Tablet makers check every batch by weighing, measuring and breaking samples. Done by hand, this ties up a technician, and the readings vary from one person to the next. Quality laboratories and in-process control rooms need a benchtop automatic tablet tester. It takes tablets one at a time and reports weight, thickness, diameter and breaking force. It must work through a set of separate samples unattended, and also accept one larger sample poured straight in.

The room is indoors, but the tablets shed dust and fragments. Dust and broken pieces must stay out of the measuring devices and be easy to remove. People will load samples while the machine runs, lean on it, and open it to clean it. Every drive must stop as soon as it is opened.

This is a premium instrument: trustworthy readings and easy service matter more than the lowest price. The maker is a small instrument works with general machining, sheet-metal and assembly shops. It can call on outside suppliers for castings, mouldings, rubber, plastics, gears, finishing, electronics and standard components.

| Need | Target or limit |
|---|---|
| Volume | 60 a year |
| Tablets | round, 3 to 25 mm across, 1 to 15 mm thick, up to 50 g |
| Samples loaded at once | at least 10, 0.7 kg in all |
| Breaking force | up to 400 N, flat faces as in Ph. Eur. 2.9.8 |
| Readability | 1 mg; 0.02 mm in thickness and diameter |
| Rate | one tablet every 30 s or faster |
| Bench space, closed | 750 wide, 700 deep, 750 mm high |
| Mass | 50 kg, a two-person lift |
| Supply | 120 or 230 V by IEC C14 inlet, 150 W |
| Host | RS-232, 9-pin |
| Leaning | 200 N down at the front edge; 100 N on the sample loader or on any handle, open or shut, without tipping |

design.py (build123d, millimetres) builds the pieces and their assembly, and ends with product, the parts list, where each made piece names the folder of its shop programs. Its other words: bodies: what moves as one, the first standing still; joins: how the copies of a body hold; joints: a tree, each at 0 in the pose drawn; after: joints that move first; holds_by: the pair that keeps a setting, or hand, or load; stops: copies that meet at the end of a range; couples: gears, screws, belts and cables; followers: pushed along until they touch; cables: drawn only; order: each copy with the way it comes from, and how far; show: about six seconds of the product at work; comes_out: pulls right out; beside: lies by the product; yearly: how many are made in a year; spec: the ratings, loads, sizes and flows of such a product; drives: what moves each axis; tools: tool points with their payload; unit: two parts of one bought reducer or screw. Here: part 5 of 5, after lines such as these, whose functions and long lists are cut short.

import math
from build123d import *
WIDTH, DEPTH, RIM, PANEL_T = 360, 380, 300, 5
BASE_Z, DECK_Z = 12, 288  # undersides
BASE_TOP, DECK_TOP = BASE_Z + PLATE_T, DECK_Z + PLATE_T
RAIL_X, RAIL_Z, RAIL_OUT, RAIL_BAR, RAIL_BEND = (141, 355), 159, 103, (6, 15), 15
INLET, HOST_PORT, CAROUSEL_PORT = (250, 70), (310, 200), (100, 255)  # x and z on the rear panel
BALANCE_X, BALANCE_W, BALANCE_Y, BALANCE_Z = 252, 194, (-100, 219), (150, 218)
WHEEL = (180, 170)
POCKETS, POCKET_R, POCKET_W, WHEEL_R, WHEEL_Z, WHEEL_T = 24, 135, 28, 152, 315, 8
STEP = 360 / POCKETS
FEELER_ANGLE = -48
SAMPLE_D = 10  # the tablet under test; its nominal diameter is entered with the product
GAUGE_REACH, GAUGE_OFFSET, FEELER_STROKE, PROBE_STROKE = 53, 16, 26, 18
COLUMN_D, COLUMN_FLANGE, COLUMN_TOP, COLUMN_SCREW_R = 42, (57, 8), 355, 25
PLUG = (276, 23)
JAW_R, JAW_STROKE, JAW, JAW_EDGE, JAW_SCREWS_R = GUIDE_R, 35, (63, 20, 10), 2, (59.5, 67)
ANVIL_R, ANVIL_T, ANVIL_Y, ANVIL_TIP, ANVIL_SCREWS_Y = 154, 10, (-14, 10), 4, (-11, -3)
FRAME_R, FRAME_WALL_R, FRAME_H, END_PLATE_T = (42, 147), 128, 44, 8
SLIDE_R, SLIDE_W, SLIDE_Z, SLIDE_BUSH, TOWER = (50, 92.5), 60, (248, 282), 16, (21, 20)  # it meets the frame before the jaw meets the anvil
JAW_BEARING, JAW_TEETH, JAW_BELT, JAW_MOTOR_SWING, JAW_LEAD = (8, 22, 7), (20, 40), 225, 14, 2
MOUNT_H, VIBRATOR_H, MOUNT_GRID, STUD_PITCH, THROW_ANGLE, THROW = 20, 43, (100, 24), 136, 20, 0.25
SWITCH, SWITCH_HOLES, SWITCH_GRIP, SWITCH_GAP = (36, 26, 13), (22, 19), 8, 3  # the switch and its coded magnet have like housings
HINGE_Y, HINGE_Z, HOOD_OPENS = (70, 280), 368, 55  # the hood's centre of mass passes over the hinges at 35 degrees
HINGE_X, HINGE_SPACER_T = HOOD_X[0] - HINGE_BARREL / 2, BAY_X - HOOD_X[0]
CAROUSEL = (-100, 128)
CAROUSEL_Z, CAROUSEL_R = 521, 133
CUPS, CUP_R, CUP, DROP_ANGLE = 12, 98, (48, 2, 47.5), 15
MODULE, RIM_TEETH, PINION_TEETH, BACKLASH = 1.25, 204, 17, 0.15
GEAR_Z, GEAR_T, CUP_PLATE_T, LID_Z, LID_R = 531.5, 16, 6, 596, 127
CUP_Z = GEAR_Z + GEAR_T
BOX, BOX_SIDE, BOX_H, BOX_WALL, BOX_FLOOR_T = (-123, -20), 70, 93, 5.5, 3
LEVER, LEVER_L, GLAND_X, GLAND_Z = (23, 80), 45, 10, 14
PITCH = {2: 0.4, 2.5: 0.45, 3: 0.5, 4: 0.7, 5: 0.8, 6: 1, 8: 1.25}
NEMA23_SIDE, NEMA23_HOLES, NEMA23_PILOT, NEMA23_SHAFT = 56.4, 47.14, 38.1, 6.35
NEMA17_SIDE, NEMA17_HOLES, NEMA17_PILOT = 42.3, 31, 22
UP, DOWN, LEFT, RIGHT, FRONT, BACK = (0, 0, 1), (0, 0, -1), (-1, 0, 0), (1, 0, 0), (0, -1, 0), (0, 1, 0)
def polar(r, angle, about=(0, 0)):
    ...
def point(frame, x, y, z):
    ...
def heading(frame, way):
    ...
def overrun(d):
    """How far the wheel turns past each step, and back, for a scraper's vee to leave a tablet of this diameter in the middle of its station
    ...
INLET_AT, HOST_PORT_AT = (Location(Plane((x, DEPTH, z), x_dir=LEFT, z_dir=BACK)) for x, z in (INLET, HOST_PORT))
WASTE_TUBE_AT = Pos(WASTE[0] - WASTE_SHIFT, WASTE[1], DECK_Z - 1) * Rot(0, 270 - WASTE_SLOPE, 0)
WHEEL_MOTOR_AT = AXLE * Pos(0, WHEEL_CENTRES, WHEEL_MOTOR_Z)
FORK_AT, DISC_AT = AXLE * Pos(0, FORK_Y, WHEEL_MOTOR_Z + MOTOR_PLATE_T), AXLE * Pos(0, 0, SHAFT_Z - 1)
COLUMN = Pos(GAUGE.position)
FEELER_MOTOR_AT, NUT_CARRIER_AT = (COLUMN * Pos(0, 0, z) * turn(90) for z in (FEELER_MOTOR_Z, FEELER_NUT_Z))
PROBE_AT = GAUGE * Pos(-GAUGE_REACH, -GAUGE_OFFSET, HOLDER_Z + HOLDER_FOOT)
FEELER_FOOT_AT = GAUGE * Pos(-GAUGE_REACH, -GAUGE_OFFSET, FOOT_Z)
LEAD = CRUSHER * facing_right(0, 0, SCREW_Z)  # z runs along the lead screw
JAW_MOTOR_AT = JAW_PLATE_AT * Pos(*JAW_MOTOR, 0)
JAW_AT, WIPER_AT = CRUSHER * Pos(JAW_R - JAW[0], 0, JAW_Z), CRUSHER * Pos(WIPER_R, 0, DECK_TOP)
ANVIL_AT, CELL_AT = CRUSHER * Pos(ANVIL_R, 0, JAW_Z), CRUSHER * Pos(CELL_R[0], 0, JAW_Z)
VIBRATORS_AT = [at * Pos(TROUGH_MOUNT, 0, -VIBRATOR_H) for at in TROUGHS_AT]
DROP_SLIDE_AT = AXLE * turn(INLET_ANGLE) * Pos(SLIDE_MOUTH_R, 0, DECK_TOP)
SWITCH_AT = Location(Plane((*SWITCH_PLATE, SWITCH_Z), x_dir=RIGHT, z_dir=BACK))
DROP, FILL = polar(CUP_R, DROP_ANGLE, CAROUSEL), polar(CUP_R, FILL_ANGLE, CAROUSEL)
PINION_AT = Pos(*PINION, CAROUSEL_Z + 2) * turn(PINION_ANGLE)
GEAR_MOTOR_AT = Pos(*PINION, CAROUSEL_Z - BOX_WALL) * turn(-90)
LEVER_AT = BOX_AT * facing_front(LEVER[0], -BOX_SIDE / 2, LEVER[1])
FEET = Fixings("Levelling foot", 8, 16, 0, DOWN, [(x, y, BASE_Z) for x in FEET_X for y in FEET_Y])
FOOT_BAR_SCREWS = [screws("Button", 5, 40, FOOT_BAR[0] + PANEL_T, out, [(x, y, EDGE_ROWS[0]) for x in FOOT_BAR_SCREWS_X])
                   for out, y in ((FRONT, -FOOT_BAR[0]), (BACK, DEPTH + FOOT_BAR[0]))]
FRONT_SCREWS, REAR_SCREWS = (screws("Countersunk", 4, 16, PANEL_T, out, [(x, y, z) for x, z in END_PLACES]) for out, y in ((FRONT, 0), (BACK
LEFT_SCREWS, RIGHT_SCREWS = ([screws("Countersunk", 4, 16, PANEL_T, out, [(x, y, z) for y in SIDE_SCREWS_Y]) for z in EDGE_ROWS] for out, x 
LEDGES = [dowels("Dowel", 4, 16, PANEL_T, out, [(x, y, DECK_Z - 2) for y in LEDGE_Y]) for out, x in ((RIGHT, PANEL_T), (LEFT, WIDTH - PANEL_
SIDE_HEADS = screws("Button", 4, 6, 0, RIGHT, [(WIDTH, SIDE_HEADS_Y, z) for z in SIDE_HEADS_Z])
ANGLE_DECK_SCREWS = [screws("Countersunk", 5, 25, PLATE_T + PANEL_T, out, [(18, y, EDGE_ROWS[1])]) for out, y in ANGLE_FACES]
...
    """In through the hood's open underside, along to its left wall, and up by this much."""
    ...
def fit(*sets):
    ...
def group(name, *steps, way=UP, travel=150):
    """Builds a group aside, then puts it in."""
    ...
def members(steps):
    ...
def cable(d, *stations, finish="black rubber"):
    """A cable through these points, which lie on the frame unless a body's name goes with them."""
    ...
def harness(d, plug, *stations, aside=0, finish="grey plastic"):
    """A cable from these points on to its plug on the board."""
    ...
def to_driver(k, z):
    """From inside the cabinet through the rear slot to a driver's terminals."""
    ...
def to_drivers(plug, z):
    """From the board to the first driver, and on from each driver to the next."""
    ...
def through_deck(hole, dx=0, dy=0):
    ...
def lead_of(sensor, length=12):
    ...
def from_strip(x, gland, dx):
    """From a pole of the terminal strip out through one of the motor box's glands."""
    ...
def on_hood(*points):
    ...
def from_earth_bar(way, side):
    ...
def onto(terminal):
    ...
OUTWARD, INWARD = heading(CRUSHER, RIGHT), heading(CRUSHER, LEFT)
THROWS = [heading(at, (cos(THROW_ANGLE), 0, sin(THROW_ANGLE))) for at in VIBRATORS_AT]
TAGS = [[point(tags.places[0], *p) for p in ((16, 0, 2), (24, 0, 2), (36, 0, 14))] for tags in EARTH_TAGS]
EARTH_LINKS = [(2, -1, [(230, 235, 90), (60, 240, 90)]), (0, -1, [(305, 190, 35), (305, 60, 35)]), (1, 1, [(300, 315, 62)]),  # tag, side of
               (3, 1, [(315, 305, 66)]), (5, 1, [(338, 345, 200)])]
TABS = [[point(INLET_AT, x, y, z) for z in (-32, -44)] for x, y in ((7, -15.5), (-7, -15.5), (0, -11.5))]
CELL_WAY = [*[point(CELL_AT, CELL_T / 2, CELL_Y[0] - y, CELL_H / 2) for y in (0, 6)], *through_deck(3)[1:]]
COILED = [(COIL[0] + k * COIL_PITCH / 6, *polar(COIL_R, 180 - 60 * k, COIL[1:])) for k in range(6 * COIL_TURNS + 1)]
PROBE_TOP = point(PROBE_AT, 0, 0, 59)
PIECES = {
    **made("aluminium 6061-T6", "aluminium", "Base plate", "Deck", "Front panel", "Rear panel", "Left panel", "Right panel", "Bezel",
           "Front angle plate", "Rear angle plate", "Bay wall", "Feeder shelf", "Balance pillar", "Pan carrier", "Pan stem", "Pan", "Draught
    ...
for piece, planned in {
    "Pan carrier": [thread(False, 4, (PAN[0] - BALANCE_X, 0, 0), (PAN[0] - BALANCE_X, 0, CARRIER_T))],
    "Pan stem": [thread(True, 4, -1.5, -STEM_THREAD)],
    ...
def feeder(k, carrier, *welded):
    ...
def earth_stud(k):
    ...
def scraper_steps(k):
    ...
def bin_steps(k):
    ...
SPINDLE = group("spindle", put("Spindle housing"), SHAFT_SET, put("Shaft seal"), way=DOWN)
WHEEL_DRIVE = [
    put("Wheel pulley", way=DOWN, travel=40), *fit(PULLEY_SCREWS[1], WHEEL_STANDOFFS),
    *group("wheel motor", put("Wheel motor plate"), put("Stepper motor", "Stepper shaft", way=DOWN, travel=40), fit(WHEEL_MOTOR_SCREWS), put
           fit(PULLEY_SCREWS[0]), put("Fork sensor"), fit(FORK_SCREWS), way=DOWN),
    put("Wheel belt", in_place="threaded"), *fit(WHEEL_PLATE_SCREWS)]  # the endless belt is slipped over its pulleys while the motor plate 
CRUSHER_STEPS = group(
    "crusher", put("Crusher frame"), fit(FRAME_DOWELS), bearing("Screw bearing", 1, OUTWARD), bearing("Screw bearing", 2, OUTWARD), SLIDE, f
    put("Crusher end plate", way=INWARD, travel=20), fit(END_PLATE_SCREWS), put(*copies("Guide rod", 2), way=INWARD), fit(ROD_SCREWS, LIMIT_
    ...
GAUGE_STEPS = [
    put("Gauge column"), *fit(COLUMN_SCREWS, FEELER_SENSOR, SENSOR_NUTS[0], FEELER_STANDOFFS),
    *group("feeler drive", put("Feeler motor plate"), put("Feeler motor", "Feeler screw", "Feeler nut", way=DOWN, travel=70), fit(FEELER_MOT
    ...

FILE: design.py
DECK_STEPS = group(
    "deck", put("Deck"), fit(SPLASH_DOWEL, BRACKET_DOWELS),
    group("anvil", put("Anvil base"), fit(ANVIL_DOWEL),
          group("cell", put("Load cell"), put("Anvil", way=INWARD, travel=20), fit(ANVIL_SCREWS), put("Anvil seal", way=INWARD, travel=20), way=INWARD, travel=40), fit(CELL_SCREWS)),
    fit(ANVIL_BASE_SCREWS), put("Catch pillar"), put("Catch block"), fit(CATCH_SCREW),
    SPINDLE, fit(SPINDLE_SCREWS), WHEEL_DRIVE, CRUSHER_STEPS, fit(FRAME_SCREWS), put("Home disc", way=RIGHT, travel=90), fit(DISC_PIN, DISC_SCREW),
    GAUGE_STEPS, put("Draught sleeve", way=DOWN, travel=30), fit(SOCKETS[0]),
    put("Track"), group("jaw", put("Jaw"), put("Jaw wiper", way=OUTWARD, travel=20)), fit(JAW_SCREWS, WIPER_SCREWS),
    put("Inner guide", "Inlet fence"), fit(GUIDE_SCREWS, FENCE_SCREWS, TRACK_POST), earth_stud(5), put("Post cap"), put("Wheel hub"), fit(DRIVE_PIN), put("Wheel shim"),
    group("cell cover", put("Anvil block"), put("Waste fence", way=DOWN, travel=20), fit(ANVIL_BLOCK_SCREWS)), fit(WASTE_FENCE_SCREWS),
    group("drop slide", put("Slide block"), put("Drop slide", way=heading(DROP_SLIDE_AT, BACK), travel=20), fit(DROP_SLIDE_SCREWS),
          put("Slide cheek", way=SLIDE_CHEEK_SCREWS.out, travel=20), fit(SLIDE_CHEEK_SCREWS)), fit(SLIDE_BLOCK_SCREWS),
    group("star wheel", put("Star wheel"), *[scraper_steps(k + 1) for k in range(POCKETS)], fit(SCRAPER_SCREWS)), fit(STAR_SCREWS),
    put("Splash plate"), put("Sensor bracket"), fit(SPLASH_SCREW, BRACKET_SCREW, TABLET_SENSOR, SENSOR_NUTS[2]),
    group("guard", put("Guard bar"), put("Trough guard", way=RIGHT, travel=40), fit(GUARD_SCREWS)), fit(GUARD_BAR_SCREWS),
    group("switch post", put("Switch post"), fit(POST_HEAD)), fit(SWITCH_POST_SCREWS),
    group("hood switch", put("Switch plate"), put("Hood switch", way=BACK, travel=20), fit(SWITCH_SCREWS)), fit(SWITCH_PLATE_SCREWS),
    feeder(1, "Trough cradle", put("Feed trough"), put("Trough end", way=LEFT, travel=20)),
    group("sensor arm", put("Sensor arm"), put("Separating flap", way=LEFT, travel=20), put("Flap strip", way=LEFT, travel=20), fit(FLAP_SCREW)),
    fit(SENSOR_ARM_SCREWS, DROP_SENSOR, SENSOR_NUTS[4]), travel=200)
CAROUSEL_STEPS = group(
    "carousel", put("Carousel base"), group("centre pin", put("Centre pin"), fit(BASE_KEY, LID_KEY)), fit(CENTRE_SCREW, TONGUE_SCREW, INDEX_SENSORS, SENSOR_NUTS[3]),
    group("motor box", put("Motor box"), put("Gear motor", "Gear motor shaft", way=DOWN), fit(GEAR_MOTOR_SCREWS), put("Pinion"), fit(PINION_SCREW),
          fit(GLANDS, *BOX_SCREWS, BRASS_SCREW),
          group("box floor", put("Box floor"), put("Terminal strip", "Series resistor"), fit(STRIP_SCREWS, RESISTOR_SCREW), way=DOWN, travel=30), fit(FLOOR_SCREWS, LEVER_STUD),
          put("Lever", way=FRONT, travel=30), way=DOWN),
    put("Pinion cap"), fit(CAP_SCREWS))
HOOD_STEPS = group(
    "hood", put("Hood shell"),
    group("hinge bar", put("Hinge bar"), put("Front hinge cheek", way=FRONT, travel=20), put("Rear hinge cheek", way=BACK, travel=20), fit(*CHEEK_BAR_SCREWS), way=RIGHT, travel=20),
    fit(HINGE_BAR_WASHERS, HINGE_BAR_SCREWS), put("Hood front", way=FRONT, travel=20), put("Hood rear", way=BACK, travel=20), fit(*CHEEK_WASHERS, *CHEEK_PANEL_SCREWS),
    put("Handle", way=RIGHT, travel=20), fit(HANDLE_WASHERS, HANDLE_SCREWS),
    group("funnel foot", put("Funnel foot"), put("Funnel collar")), fit(FUNNEL_WASHERS, FUNNEL_SCREWS),
    put("Funnel chute", way=DOWN, travel=200), put(*CHUTE_FIXINGS.names, way=FRONT, travel=70), fit(CHUTE_WASHERS, CHUTE_NUTS),
    put("Switch magnet", way=DOWN), {"put": MAGNET_SCREWS.names, "path": [[0, -30, 0], [0, 0, -150]]}, fit(MAGNET_WASHERS, MAGNET_NUTS),
    put("Carousel pillar"), under_hood(PILLAR_WASHER.names[0], 10), fit(PILLAR_HOOD_SCREWS), put("Drop collar"),
    group("drop tube", put("Drop flange"), put("Drop tube", way=DOWN, travel=20), put("Landing cover", way=DOWN, travel=20), way=DOWN, travel=220), fit(DROP_SCREWS),
    under_hood("Backing plate-1", 0), put("Stay strap", way=LEFT, travel=20), fit(STRAP_SCREWS),
    CAROUSEL_STEPS, fit(PILLAR_BASE_SCREWS, COLLAR_SCREWS), put("Stay block", way=FRONT, travel=60), fit(STAY_SCREW),
    group("magazine", put("Rim gear"), put("Carousel bush", way=DOWN, travel=20), fit(INDEX_PINS), put("Cup plate"), fit(CUP_PLATE_SCREWS), put(*copies("Cup", CUPS))),
    group("lid", put("Lid"), put("Filling funnel")), put("Star knob"), travel=220)

ROTOR = ["Rim gear-1", "Carousel bush-1", "Cup plate-1", *copies("Cup", CUPS), *named(CUP_PLATE_SCREWS, INDEX_PINS)]
PINION_PARTS = ["Pinion-1", "Gear motor shaft-1", *named(PINION_SCREW)]
HINGE_STEPS = [put(*copies("Hinge spacer", 2), way=LEFT, travel=40),
               *[put(f"Hinge fixed leaf-{k}", f"Hinge moving leaf-{k}", f"Hinge pin-{k}", way=LEFT, travel=40) for k in (1, 2)], *fit(FIXED_LEAF_SCREWS, MOVING_LEAF_SCREWS)]
UNLOCKED, PUSH = 18 * 360, round(overrun(SAMPLE_D), 1)

product = {
    "name": "Automatic tablet tester",
    "yearly": 60,
    "pieces": PIECES,
    "bodies": {
        "frame": ["Base plate-1"],
        "hood": [name for name in members(HOOD_STEPS) if name not in ROTOR + PINION_PARTS]
                + ["Funnel neck-1", "Funnel cone-1", *copies("Hinge moving leaf", 2), *named(MOVING_LEAF_SCREWS, NECK_SCREW)],
        "front lock": LOCK_SCREWS.names[:1],
        "rear lock": LOCK_SCREWS.names[1:],
        "carousel": ROTOR,
        "pinion": PINION_PARTS,
        "sieve feeder": ["Sieve trough-1", "Vibrator rail-1", *named(STUDS[0], STUD_NUTS[0])],
        "feeder": ["Feed trough-1", "Trough end-1", "Trough cradle-1", "Vibrator rail-2", *named(STUDS[1], STUD_NUTS[1])],
        "wheel": ["Star wheel-1", "Wheel hub-1", "Wheel shim-1", "Wheel shaft-1", "Wheel cover-1", "Wheel pulley-1", "Home disc-1", "Circlip-1", *copies("Scraper", POCKETS),
                  *copies("Wheel bearing inner ring", 2), *named(STAR_SCREWS, SCRAPER_SCREWS, SCRAPER_INSERTS, DRIVE_PIN, DISC_PIN, DISC_SCREW, PULLEY_SCREWS[1])],
        "wheel rotor": ["Stepper shaft-1", "Motor pulley-1", *named(PULLEY_SCREWS[0])],
        "feeler": ["Feeler rod-1", "Nut carrier-1", "Feeler nut-1", "Gauge arm-1", "Probe holder-1", "Probe-1", "Probe boot-1",
                   *named(FEELER_NUT_SCREWS, ROD_PIN, ARM_KEY, ARM_SCREW, HOLDER_SCREWS, PROBE_SCREW)],
        "feeler rotor": ["Feeler screw-1"],
        "plunger": ["Probe plunger-1", "Feeler foot-1"],
        "jaw": ["Jaw slide-1", "Lead nut-1", "Jaw-1", *copies("Slide bush", 4), *named(JAW_NUT_SCREWS, JAW_SCREWS)],
        "jaw screw": ["Lead screw-1", "Jaw pulley-1", *copies("Screw bearing inner ring", 2), *named(BEARING_NUT, PULLEY_SCREWS[3])],
        "jaw rotor": ["Stepper shaft-2", "Motor pulley-2", *named(PULLEY_SCREWS[2])],
    },
    "joins": [
        *[[f"Hood {end}-1", "Hood shell-1", "glue"] for end in ("front", "rear")],
        *[[f"Bin {wall}-{k + 1}", f"Bin floor-{k // 2 + 1}", "glue"] for wall in ("side", "end") for k in range(4)],
        *[[f"Bin end-{first + i}", f"Bin side-{first + j}", "glue"] for first in (1, 3) for i in (0, 1) for j in (0, 1)],
        *[[cup, "Cup plate-1", "glue"] for cup in copies("Cup", CUPS)],
        ["Draught sleeve-1", "Deck-1", "glue"], ["Filling funnel-1", "Lid-1", "glue"], ["Tray magnet-1", "Feeder shelf-1", "glue"], ["Anvil seal-1", "Anvil-1", "glue"],
        ["Trough cradle-1", "Feed trough-1", "weld"], ["Trough end-1", "Feed trough-1", "weld"],
        ["Waste tube-1", "Waste flange-1", "weld"], ["Drop tube-1", "Drop flange-1", "weld"], ["Landing cover-1", "Drop tube-1", "weld"], ["Funnel neck-1", "Funnel cone-1", "weld"],
        ["Funnel collar-1", "Funnel foot-1", "press"],
        # Bought bushes, rings, seals and pins are drawn without the oversize that they are sold with
        ["Carousel bush-1", "Rim gear-1", "press"], ["Shaft seal-1", "Spindle housing-1", "press"],
        ["Drive pin-1", "Wheel shaft-1", "press"], ["Rod pin-1", "Nut carrier-1", "press"], ["Rod pin-1", "Feeler rod-1", "press"], ["Rod wiper-1", "Guide block-1", "press"],
        *[[f"Wheel bearing inner ring-{k}", "Wheel shaft-1", "press"] for k in (1, 2)],
        *[[name, "Guide block-1", "press"] for name in copies("Rod bush", 2)],
        *[[name, "Jaw slide-1", "press"] for name in copies("Slide bush", 4)],
        *[[name, piece, "press"] for piece, pins in (("Crusher frame-1", [FRAME_DOWELS]), ("Deck-1", [SPLASH_DOWEL, BRACKET_DOWELS]), ("Left panel-1", LEDGES[:1]),
                                                     ("Right panel-1", LEDGES[1:]), ("Wheel shaft-1", [DISC_PIN]), ("Centre pin-1", [BASE_KEY, LID_KEY]),
                                                     ("Rim gear-1", [INDEX_PINS]), ("Feeler rod-1", [ARM_KEY]), ("Anvil base-1", [ANVIL_DOWEL])) for name in named(*pins)],
        # Clinch nuts and studs are squeezed in until the sheet flows into their grooves
        ["Clinch nut-1", "Controller case-1", "press"], ["Clinch nut-2", "Driver case-1", "press"],
        *[[name, trough, "press"] for studs, trough in zip(STUDS, ("Sieve trough-1", "Trough cradle-1")) for name in studs.names],
        ["Wheel cover-1", "Star wheel-1", "rests"], ["Pan-1", "Pan stem-1", "rests"], ["Dust tray-1", "Tray magnet-1", "magnet"],
    ],
    "joints": [
        *[{"name": name, "type": "screw", "on": "frame", "moves": name, "at": point(at, 0, 0, 0), "axis": RIGHT, "pitch": PITCH[4], "range": [0, UNLOCKED], "comes_out": True}
          for name, at in zip(("front lock", "rear lock"), LOCK_SCREWS.places)],
        {"name": "hood", "type": "hinge", "on": "frame", "moves": "hood", "at": [HINGE_X, HINGE_Y[0], HINGE_Z], "axis": FRONT, "range": [0, HOOD_OPENS],
         "holds_by": ["Hinge fixed leaf-1", "Hinge moving leaf-1"], "after": {"front lock": UNLOCKED, "rear lock": UNLOCKED}},
        {"name": "carousel", "type": "hinge", "on": "hood", "moves": "carousel", "at": [*CAROUSEL, GEAR_Z], "axis": UP},
        {"name": "pinion", "type": "hinge", "on": "hood", "moves": "pinion", "at": point(PINION_AT, 0, 0, 0), "axis": UP},
        *[{"name": name, "type": "slide", "on": "frame", "moves": name, "at": point(at, 0, 0, VIBRATOR_H), "axis": way, "range": [-THROW, THROW]}  # leaf springs bend
          for name, at, way in zip(("sieve feeder", "feeder"), VIBRATORS_AT, THROWS)],
        {"name": "wheel", "type": "hinge", "on": "frame", "moves": "wheel", "at": [*WHEEL, DECK_Z], "axis": UP},
        {"name": "wheel rotor", "type": "hinge", "on": "frame", "moves": "wheel rotor", "at": point(WHEEL_MOTOR_AT, 0, 0, 0), "axis": UP},
        {"name": "feeler", "type": "slide", "on": "frame", "moves": "feeler", "at": point(COLUMN, 0, 0, COLUMN_TOP), "axis": UP, "range": [-FEELER_STROKE, 0]},
        {"name": "feeler rotor", "type": "hinge", "on": "frame", "moves": "feeler rotor", "at": point(FEELER_MOTOR_AT, 0, 0, 0), "axis": UP},
        {"name": "plunger", "type": "slide", "on": "feeler", "moves": "plunger", "at": point(PROBE_AT, 0, 0, 0), "axis": UP, "range": [0, PROBE_STROKE]},
        {"name": "jaw", "type": "slide", "on": "frame", "moves": "jaw", "at": point(LEAD, 0, 0, SLIDE_R[0]), "axis": OUTWARD, "range": [0, JAW_STROKE]},
        {"name": "jaw screw", "type": "hinge", "on": "frame", "moves": "jaw screw", "at": point(LEAD, 0, 0, FRAME_R[1]), "axis": OUTWARD},
        {"name": "jaw rotor", "type": "hinge", "on": "frame", "moves": "jaw rotor", "at": point(JAW_MOTOR_AT, 0, 0, 0), "axis": OUTWARD},
    ],
    "couples": [
        {"follows": "pinion", "drive": "carousel", "ratio": -RIM_TEETH / PINION_TEETH, "between": ["Pinion-1", "Rim gear-1"]},
        {"follows": "wheel rotor", "drive": "wheel", "between": ["Motor pulley-1", "Wheel pulley-1"], "belt": "Wheel belt-1"},
        {"follows": "feeler rotor", "drive": "feeler", "ratio": -360, "between": ["Feeler screw-1", "Feeler nut-1"], "unit": True},
        {"follows": "jaw screw", "drive": "jaw", "ratio": -360 / JAW_LEAD, "between": ["Lead screw-1", "Lead nut-1"], "unit": True},
        {"follows": "jaw rotor", "drive": "jaw screw", "between": ["Motor pulley-2", "Jaw pulley-1"], "belt": "Jaw belt-1"},
    ],
    "stops": [{"joint": "hood", "at": 0, "between": ["Hood shell-1", "Deck-1"]}, {"joint": "hood", "at": HOOD_OPENS, "between": ["Hood shell-1", "Hood stop-1"]}],
    "followers": [  # the probe's own spring presses its plunger out
        {"joint": "plunger", "between": ["Feeler foot-1", "Track-1"], "toward": -1},
    ],
    "drives": [
        {"joint": "carousel", "by": ["Gear motor-1", "Gear motor shaft-1"], "rated": 3, "peak": 5.5, "speed": 20},
        {"joint": "sieve feeder", "by": ["Vibrator base-1", "Vibrator rail-1"], "rated": 20, "peak": 30, "speed": 80},
        {"joint": "feeder", "by": ["Vibrator base-2", "Vibrator rail-2"], "rated": 20, "peak": 30, "speed": 80},
        {"joint": "wheel", "by": ["Stepper motor-1", "Stepper shaft-1"], "rated": 1.7, "peak": 2.3, "speed": 50},
        {"joint": "feeler", "by": ["Feeler motor-1", "Feeler screw-1"], "rated": 60, "peak": 120, "speed": 10},
        {"joint": "jaw", "by": ["Stepper motor-2", "Stepper shaft-2"], "rated": 500, "peak": 830, "speed": 12},  # it stalls under the load cell's 1000 N
    ],
    "tools": [
        {"on": "Star wheel-1", "at": [*polar(POCKET_R, FEELER_ANGLE, WHEEL), WHEEL_Z], "payload_kg": 0.05},
        {"on": "Cup plate-1", "at": [*FILL, CUP_Z], "payload_kg": 0.7},
        {"on": "Feeler foot-1", "at": point(FEELER_FOOT_AT, 0, 0, 0), "payload_kg": 0.05},
        {"on": "Jaw-1", "at": point(JAW_AT, JAW[0], 0, JAW[2] / 2), "payload_kg": 0.05},
    ],
    # Rails
    #   mains   120 or 230 V, T 3.15 A fuse and two-pole switch in the inlet, to the supply
    #   earth   from the inlet alone to its stud on the base; from the base's earth bar one wire each to the supply, the four panels and the deck
    #   24 V    6.5 A from the supply to the board's plug "supply", 5 A fuse
    #   24 V    switched by the relay that the hood switch's first contact holds, then ramped up by a transistor, so an open hood stops every drive: 4 A in all
    #   12 V    1 A, converter on the board: balance, sensors and the processor module
    #   5 V     1 A, converter on the board: bridge amplifier, load cell, probe and its converter, input expander, serial ports
    # Drives
    #   wheel stepper at 2.8 A a phase, jaw stepper at 1.2 A, feeler stepper at 1 A: one 4 A driver each, fed from "driver power" and "driver signals"
    #   a transistor feeds the three drivers' DIR inputs, which share one line
    #   while the hood switch's second contact is open, a transistor feeds 31 mA to the three drivers' ENA inputs, which turns them off
    #   the processor reads that contact too, and will not run if the relay stays on with the hood open
    #   carousel gear motor, 0.34 A stalled behind the 47 ohms in its box: transistor on the board, plug "carousel", rear socket, coiled lead
    #   two vibrators, 0.5 A of alternating current each: an H-bridge each, plugs "sieve feeder" and "feeder"
    # Inputs
    #   load cell, probe, wheel home, drop, tablet, feeler home, jaw back, jaw end, hood switch, balance and host: the plug of that name
    #   chamber count and carousel home: the coiled lead
    # The ties that bind the cables to the panels and the deck are left out
    "cables": [
        cable(2.4, *TABS[0], (232, 268, 68), *onto(0), finish="brown plastic"),
        cable(2.4, *TABS[1], (242, 280, 70), *onto(1), finish="blue plastic"),
        cable(2.4, *TABS[2], (285, 328, 55), (328, 322, 48), *TAGS[4][::-1], finish="green plastic"),
        cable(2.4, *from_earth_bar(0, 1), (255, 292, 62), *onto(2), finish="green plastic"),
        *[cable(2.4, *from_earth_bar(k, side), *way, *TAGS[tag][::-1], finish="green plastic") for k, (tag, side, way) in enumerate(EARTH_LINKS, 1)],
        harness(2.4, "supply", *onto(4)[::-1], (280, 270, 190), (305, 225, 232), aside=-2, finish="black plastic"),
        harness(2.4, "supply", *onto(5)[::-1], (283, 273, 190), (308, 225, 236), aside=2, finish="red plastic"),
        *to_drivers("driver power", 240), *to_drivers("driver signals", 268),
        cable(4, point(WHEEL_MOTOR_AT, NEMA23_SIDE / 2, 0, -48), (235, 257, 190), (290, 240, 232), (315, 188, 252), *to_driver(0, 252)),
        cable(4, point(JAW_MOTOR_AT, 0, 0, -56), point(JAW_MOTOR_AT, 0, 0, -70), (140, 145, 222), (180, 168, 228), (300, 174, 231), *to_driver(1, 231)),
        cable(4, point(FEELER_MOTOR_AT, NEMA17_SIDE / 2, 0, -27), (318, 85, 232), (312, 140, 255), (320, 168, 260), *to_driver(2, 260)),
        harness(3, "wheel home", point(FORK_AT, 13, 4, 1.5), point(FORK_AT, 24, 2, 4), (240, 205, 248)),
        harness(3, "feeler home", *lead_of(FEELER_SENSOR.places[0]), *through_deck(2), (322, 108, 266)),
        harness(3, "tablet", *lead_of(TABLET_SENSOR.places[0]), (305, 270, 382), (338, 279, 355), *through_deck(1, 0, -1.8), (330, 255, 260)),
        harness(3, "drop", *lead_of(DROP_SENSOR.places[0], 8), (282, 326, 427), (303, 308, 416), (329, 294, 382), (341, 285, 350), *through_deck(1, 0, 1.8), (326, 258, 256)),
        harness(3, "jaw back", *lead_of(LIMIT_SENSORS.places[0]), (245, 85, 266), (285, 118, 266)),
        harness(3, "jaw end", *lead_of(LIMIT_SENSORS.places[1]), (225, 45, 270), (280, 120, 272)),
        harness(2.2, "load cell", *CELL_WAY, (32, 50, 272), (44, 16, 280), (75, 9, 283), (135, 9, 283), (240, 70, 250), (285, 118, 240)),
        cable(4, ("feeler", PROBE_TOP), ("feeler", (*PROBE_TOP[:2], PROBE_TOP[2] + 14)), (253, 55, 470), (236, 42, 440), (250, 30, 402), (*PLUG, 372), (*PLUG, DECK_TOP + 65)),
        harness(3, "probe", (*PLUG, DECK_TOP - 12), (*PLUG, DECK_TOP - 20), (272, 50, 250), (275, 115, 242)),
        harness(4, "hood switch", point(SWITCH_AT, 0, SWITCH[1], SWITCH[2] / 2), *through_deck(4), (326, 340, 266), (318, 280, 268)),
        *[harness(1.8, "feeder", point(VIBRATORS_AT[1], -60, side, 14), (38, 338 + side, 323), (27, 322 + side, 319), *through_deck(0, 1.5, side),
                  (60, 314 + side, 262), (264, 300 + side, 262), aside=side) for side in (-1, 1)],
        *[harness(1.8, "sieve feeder", point(VIBRATORS_AT[0], 60, side, 14), (-25 - side, 292, 346), (2, 310 + side, 333), *through_deck(0, -1.5, side),
                  (56, 318 + side, 256), (268, 304 + side, 256), aside=side) for side in (-1, 1)],

        harness(4, "carousel", (CAROUSEL_PORT[0], DEPTH - 12, CAROUSEL_PORT[1]), (CAROUSEL_PORT[0], DEPTH - 24, CAROUSEL_PORT[1]), (135, 328, 250), (272, 308, 250)),
        harness(3, "host", point(HOST_PORT_AT, 0, 0, -10), point(HOST_PORT_AT, 0, 0, -30), (316, 260, 255)),
        harness(4, "balance", (290, BALANCE_Y[1], 185), (290, 235, 185), (296, 256, 215), (308, 228, 262)),
        cable(5, *from_strip(6, 0, 0), *on_hood((-112, 170, 456), (-88, 290, 496), (-56, 332, 502), *COILED, (20, 352, 524), (48, 360, 533), (69, 364, 520), (55, 366, 501),
                                                 (28, 372, 503), (42, 384, 520), (70, 398, 500), (45, 404, 462), (-40, 408, 430)),
              (-75, 445, 372), (-35, 468, 315), (70, 480, 300), *[(CAROUSEL_PORT[0], DEPTH + y, CAROUSEL_PORT[1] + z) for y, z in ((92, 22), (72, 0), (65, 0))]),
        *[cable(2.4, *from_strip(3 * side - 6, 1, 1.4 * side), *on_hood((BOX[0] - GLAND_X + 4 * side, 75, 452), *lead_of(sensor)[::-1])) for sensor, side in zip(INDEX_SENSORS.places, (-1, 1))],
        *[cable(1.6, *on_hood(point(STRIP_AT, 12 * side, 0, 11), point(STRIP_AT, 12 * side, 3, 17), point(GEAR_MOTOR_AT, -11 * side, -7, -60.8)), finish=colour)
          for side, colour in ((-1, "black plastic"), (1, "red plastic"))],
        *[cable(1.6, *on_hood(point(STRIP_AT, x, -4, 11), point(STRIP_AT, x + 2, -8, 17), point(RESISTOR_AT, 22, y, 13), point(RESISTOR_AT, 20, y, 2.3)), finish="red plastic")
          for x, y in ((7, -2.54), (12, 2.54))],
    ],
    "order": [
        put("Base plate"), *earth_stud(4), *fit(EARTH_BAR_WASHERS), put("Earth bar"), put("Power supply"), *fit(EARTH_BAR_SCREWS, SUPPLY_SCREWS),
        *group("balance", put("Balance tray"), put(*copies("Balance pillar", 4), way=DOWN, travel=20), fit(TRAY_SCREWS), put("Balance", "Balance display", "Balance control bar"),
               fit(BALANCE_SCREWS), put("Pan carrier"), fit(CARRIER_SCREW)),
        *fit(PILLAR_SCREWS), *group("left panel", put("Left panel"), earth_stud(2), fit(LEDGES[0]), way=LEFT),
        *group("right panel", put("Right panel"), earth_stud(3), fit(LEDGES[1], SIDE_HEADS), put(*copies("Slot edging", 2), way=RIGHT, travel=20), way=RIGHT),
        *fit(LEFT_SCREWS[0], RIGHT_SCREWS[0]), *DECK_STEPS, *fit(LEFT_SCREWS[1], RIGHT_SCREWS[1]), *group("pan stem", put("Pan stem"), fit(STEM_NUT)), put("Pan"), put("Wheel cover"),
        *group("gauge head", put("Probe holder"), put("Probe", "Probe boot", "Probe plunger"), fit(PROBE_SCREW), put("Feeler foot", way=DOWN, travel=20),
               put("Gauge arm"), fit(HOLDER_SCREWS)),
        *fit(ARM_SCREW), put("Round plug", "Plug boot"),
        *group("front panel", put("Front panel"), put("Guard rail", way=FRONT, travel=20), fit(RAIL_SCREWS), earth_stud(0),
               put("Bezel", way=FRONT, travel=20), fit(BEZEL_SCREWS), way=FRONT),
        *group("rear panel", put("Rear panel"), put("Mains inlet", "Host port", way=BACK, travel=50),
               fit(INLET_SCREWS, JACK_POSTS, SOCKETS[1]), earth_stud(1), way=BACK),
        *fit(FRONT_SCREWS, REAR_SCREWS), put("Rail bracket", way=RIGHT), *fit(RAIL_LEG_SCREWS, RAIL_PANEL_SCREWS),
        *group("front foot bar", put("Front foot bar"), put(*FEET.names[::2], way=DOWN, travel=20), way=FRONT),
        *group("rear foot bar", put("Rear foot bar"), put(*FEET.names[1::2], way=DOWN, travel=20), way=BACK), *fit(*FOOT_BAR_SCREWS),
        *group("waste chute", put("Waste tube"), put("Waste flange", way=heading(WASTE_TUBE_AT, UP), travel=140), way=heading(WASTE_TUBE_AT, UP)), *fit(WASTE_SCREWS),
        *group("bay", put("Feeder shelf"), put("Tray magnet"), put("Bay wall", way=LEFT, travel=20), fit(SHELF_SCREWS), put("Hood stop", way=LEFT, travel=20), fit(STOP_SCREWS), way=LEFT),
        put("Front angle plate", way=FRONT), put("Rear angle plate", way=BACK),
        *fit(*ANGLE_DECK_SCREWS, *ANGLE_PANEL_SCREWS, *ANGLE_SHELF_SCREWS, *ANGLE_WALL_SCREWS), *feeder(0, "Sieve trough"), put("Dust tray", way=LEFT, travel=80),
        *fit(BOARD_STANDOFFS, *CASE_STANDOFFS), put("Controller board", *copies("Stepper driver", 3), way=RIGHT), *fit(BOARD_SCREWS, DRIVER_FIXINGS),
        *group("controller case", put("Controller case"), fit(LOCK_NUTS[0]), way=RIGHT), *group("driver case", put("Driver case"), fit(LOCK_NUTS[1]), way=RIGHT),
        *fit(*CASE_SCREWS, *CASE_FACE_SCREWS), *HOOD_STEPS, *HINGE_STEPS, *fit(LOCK_SCREWS), put("Round plug-2", "Plug boot-2", way=BACK),
        *group("funnel", put("Funnel neck"), put("Funnel cone")), *fit(NECK_SCREW), *bin_steps(1), *bin_steps(2),
    ],
    "show": [
        {"move": {"carousel": 360 / CUPS}, "seconds": 1.6},
        {"move": {"sieve feeder": THROW, "feeder": THROW}, "seconds": 0.1},
        {"move": {"sieve feeder": -THROW, "feeder": -THROW}, "seconds": 0.1},
        {"move": {"sieve feeder": 0, "feeder": 0, "wheel": -STEP - PUSH}, "seconds": 0.6},
        {"move": {"wheel": -STEP}, "seconds": 0.3},
        {"move": {"feeler": -FEELER_STROKE, "jaw": ANVIL_R - JAW_R - SAMPLE_D + 1}, "seconds": 2.9},
        {"move": {"feeler": 0, "jaw": 0}, "seconds": 2.9},
        {"move": {"wheel": -2 * STEP - PUSH}, "seconds": 0.6},
        {"move": {"wheel": -2 * STEP}, "seconds": 0.3},
    ],
    "beside": [*copies("Bin side", 4), *copies("Bin end", 4), *copies("Bin floor", 2)],
    "spec": {
        "grams": 46000,
        "volts": 230, "watts": 150,
        "loads": [{"joint": "jaw", "newtons": 400}, {"on": "Anvil-1", "newtons": 400, "way": OUTWARD, "at": point(ANVIL_AT, 0, 0, 2)},
                  {"on": "Guard rail-1", "newtons": 200, "way": DOWN, "at": [BALANCE_X, -RAIL_OUT - RAIL_BAR[0] / 2, RAIL_Z]},  # a hand that leans on it
                  {"on": "Carousel base-1", "newtons": 100, "way": DOWN, "at": [CAROUSEL[0] - CAROUSEL_R + 3, CAROUSEL[1], CAROUSEL_Z]},
                  {"on": "Lever-1", "newtons": 100, "way": DOWN, "at": point(LEVER_AT, 0, 0, LEVER_L - 10)}],
    },
}
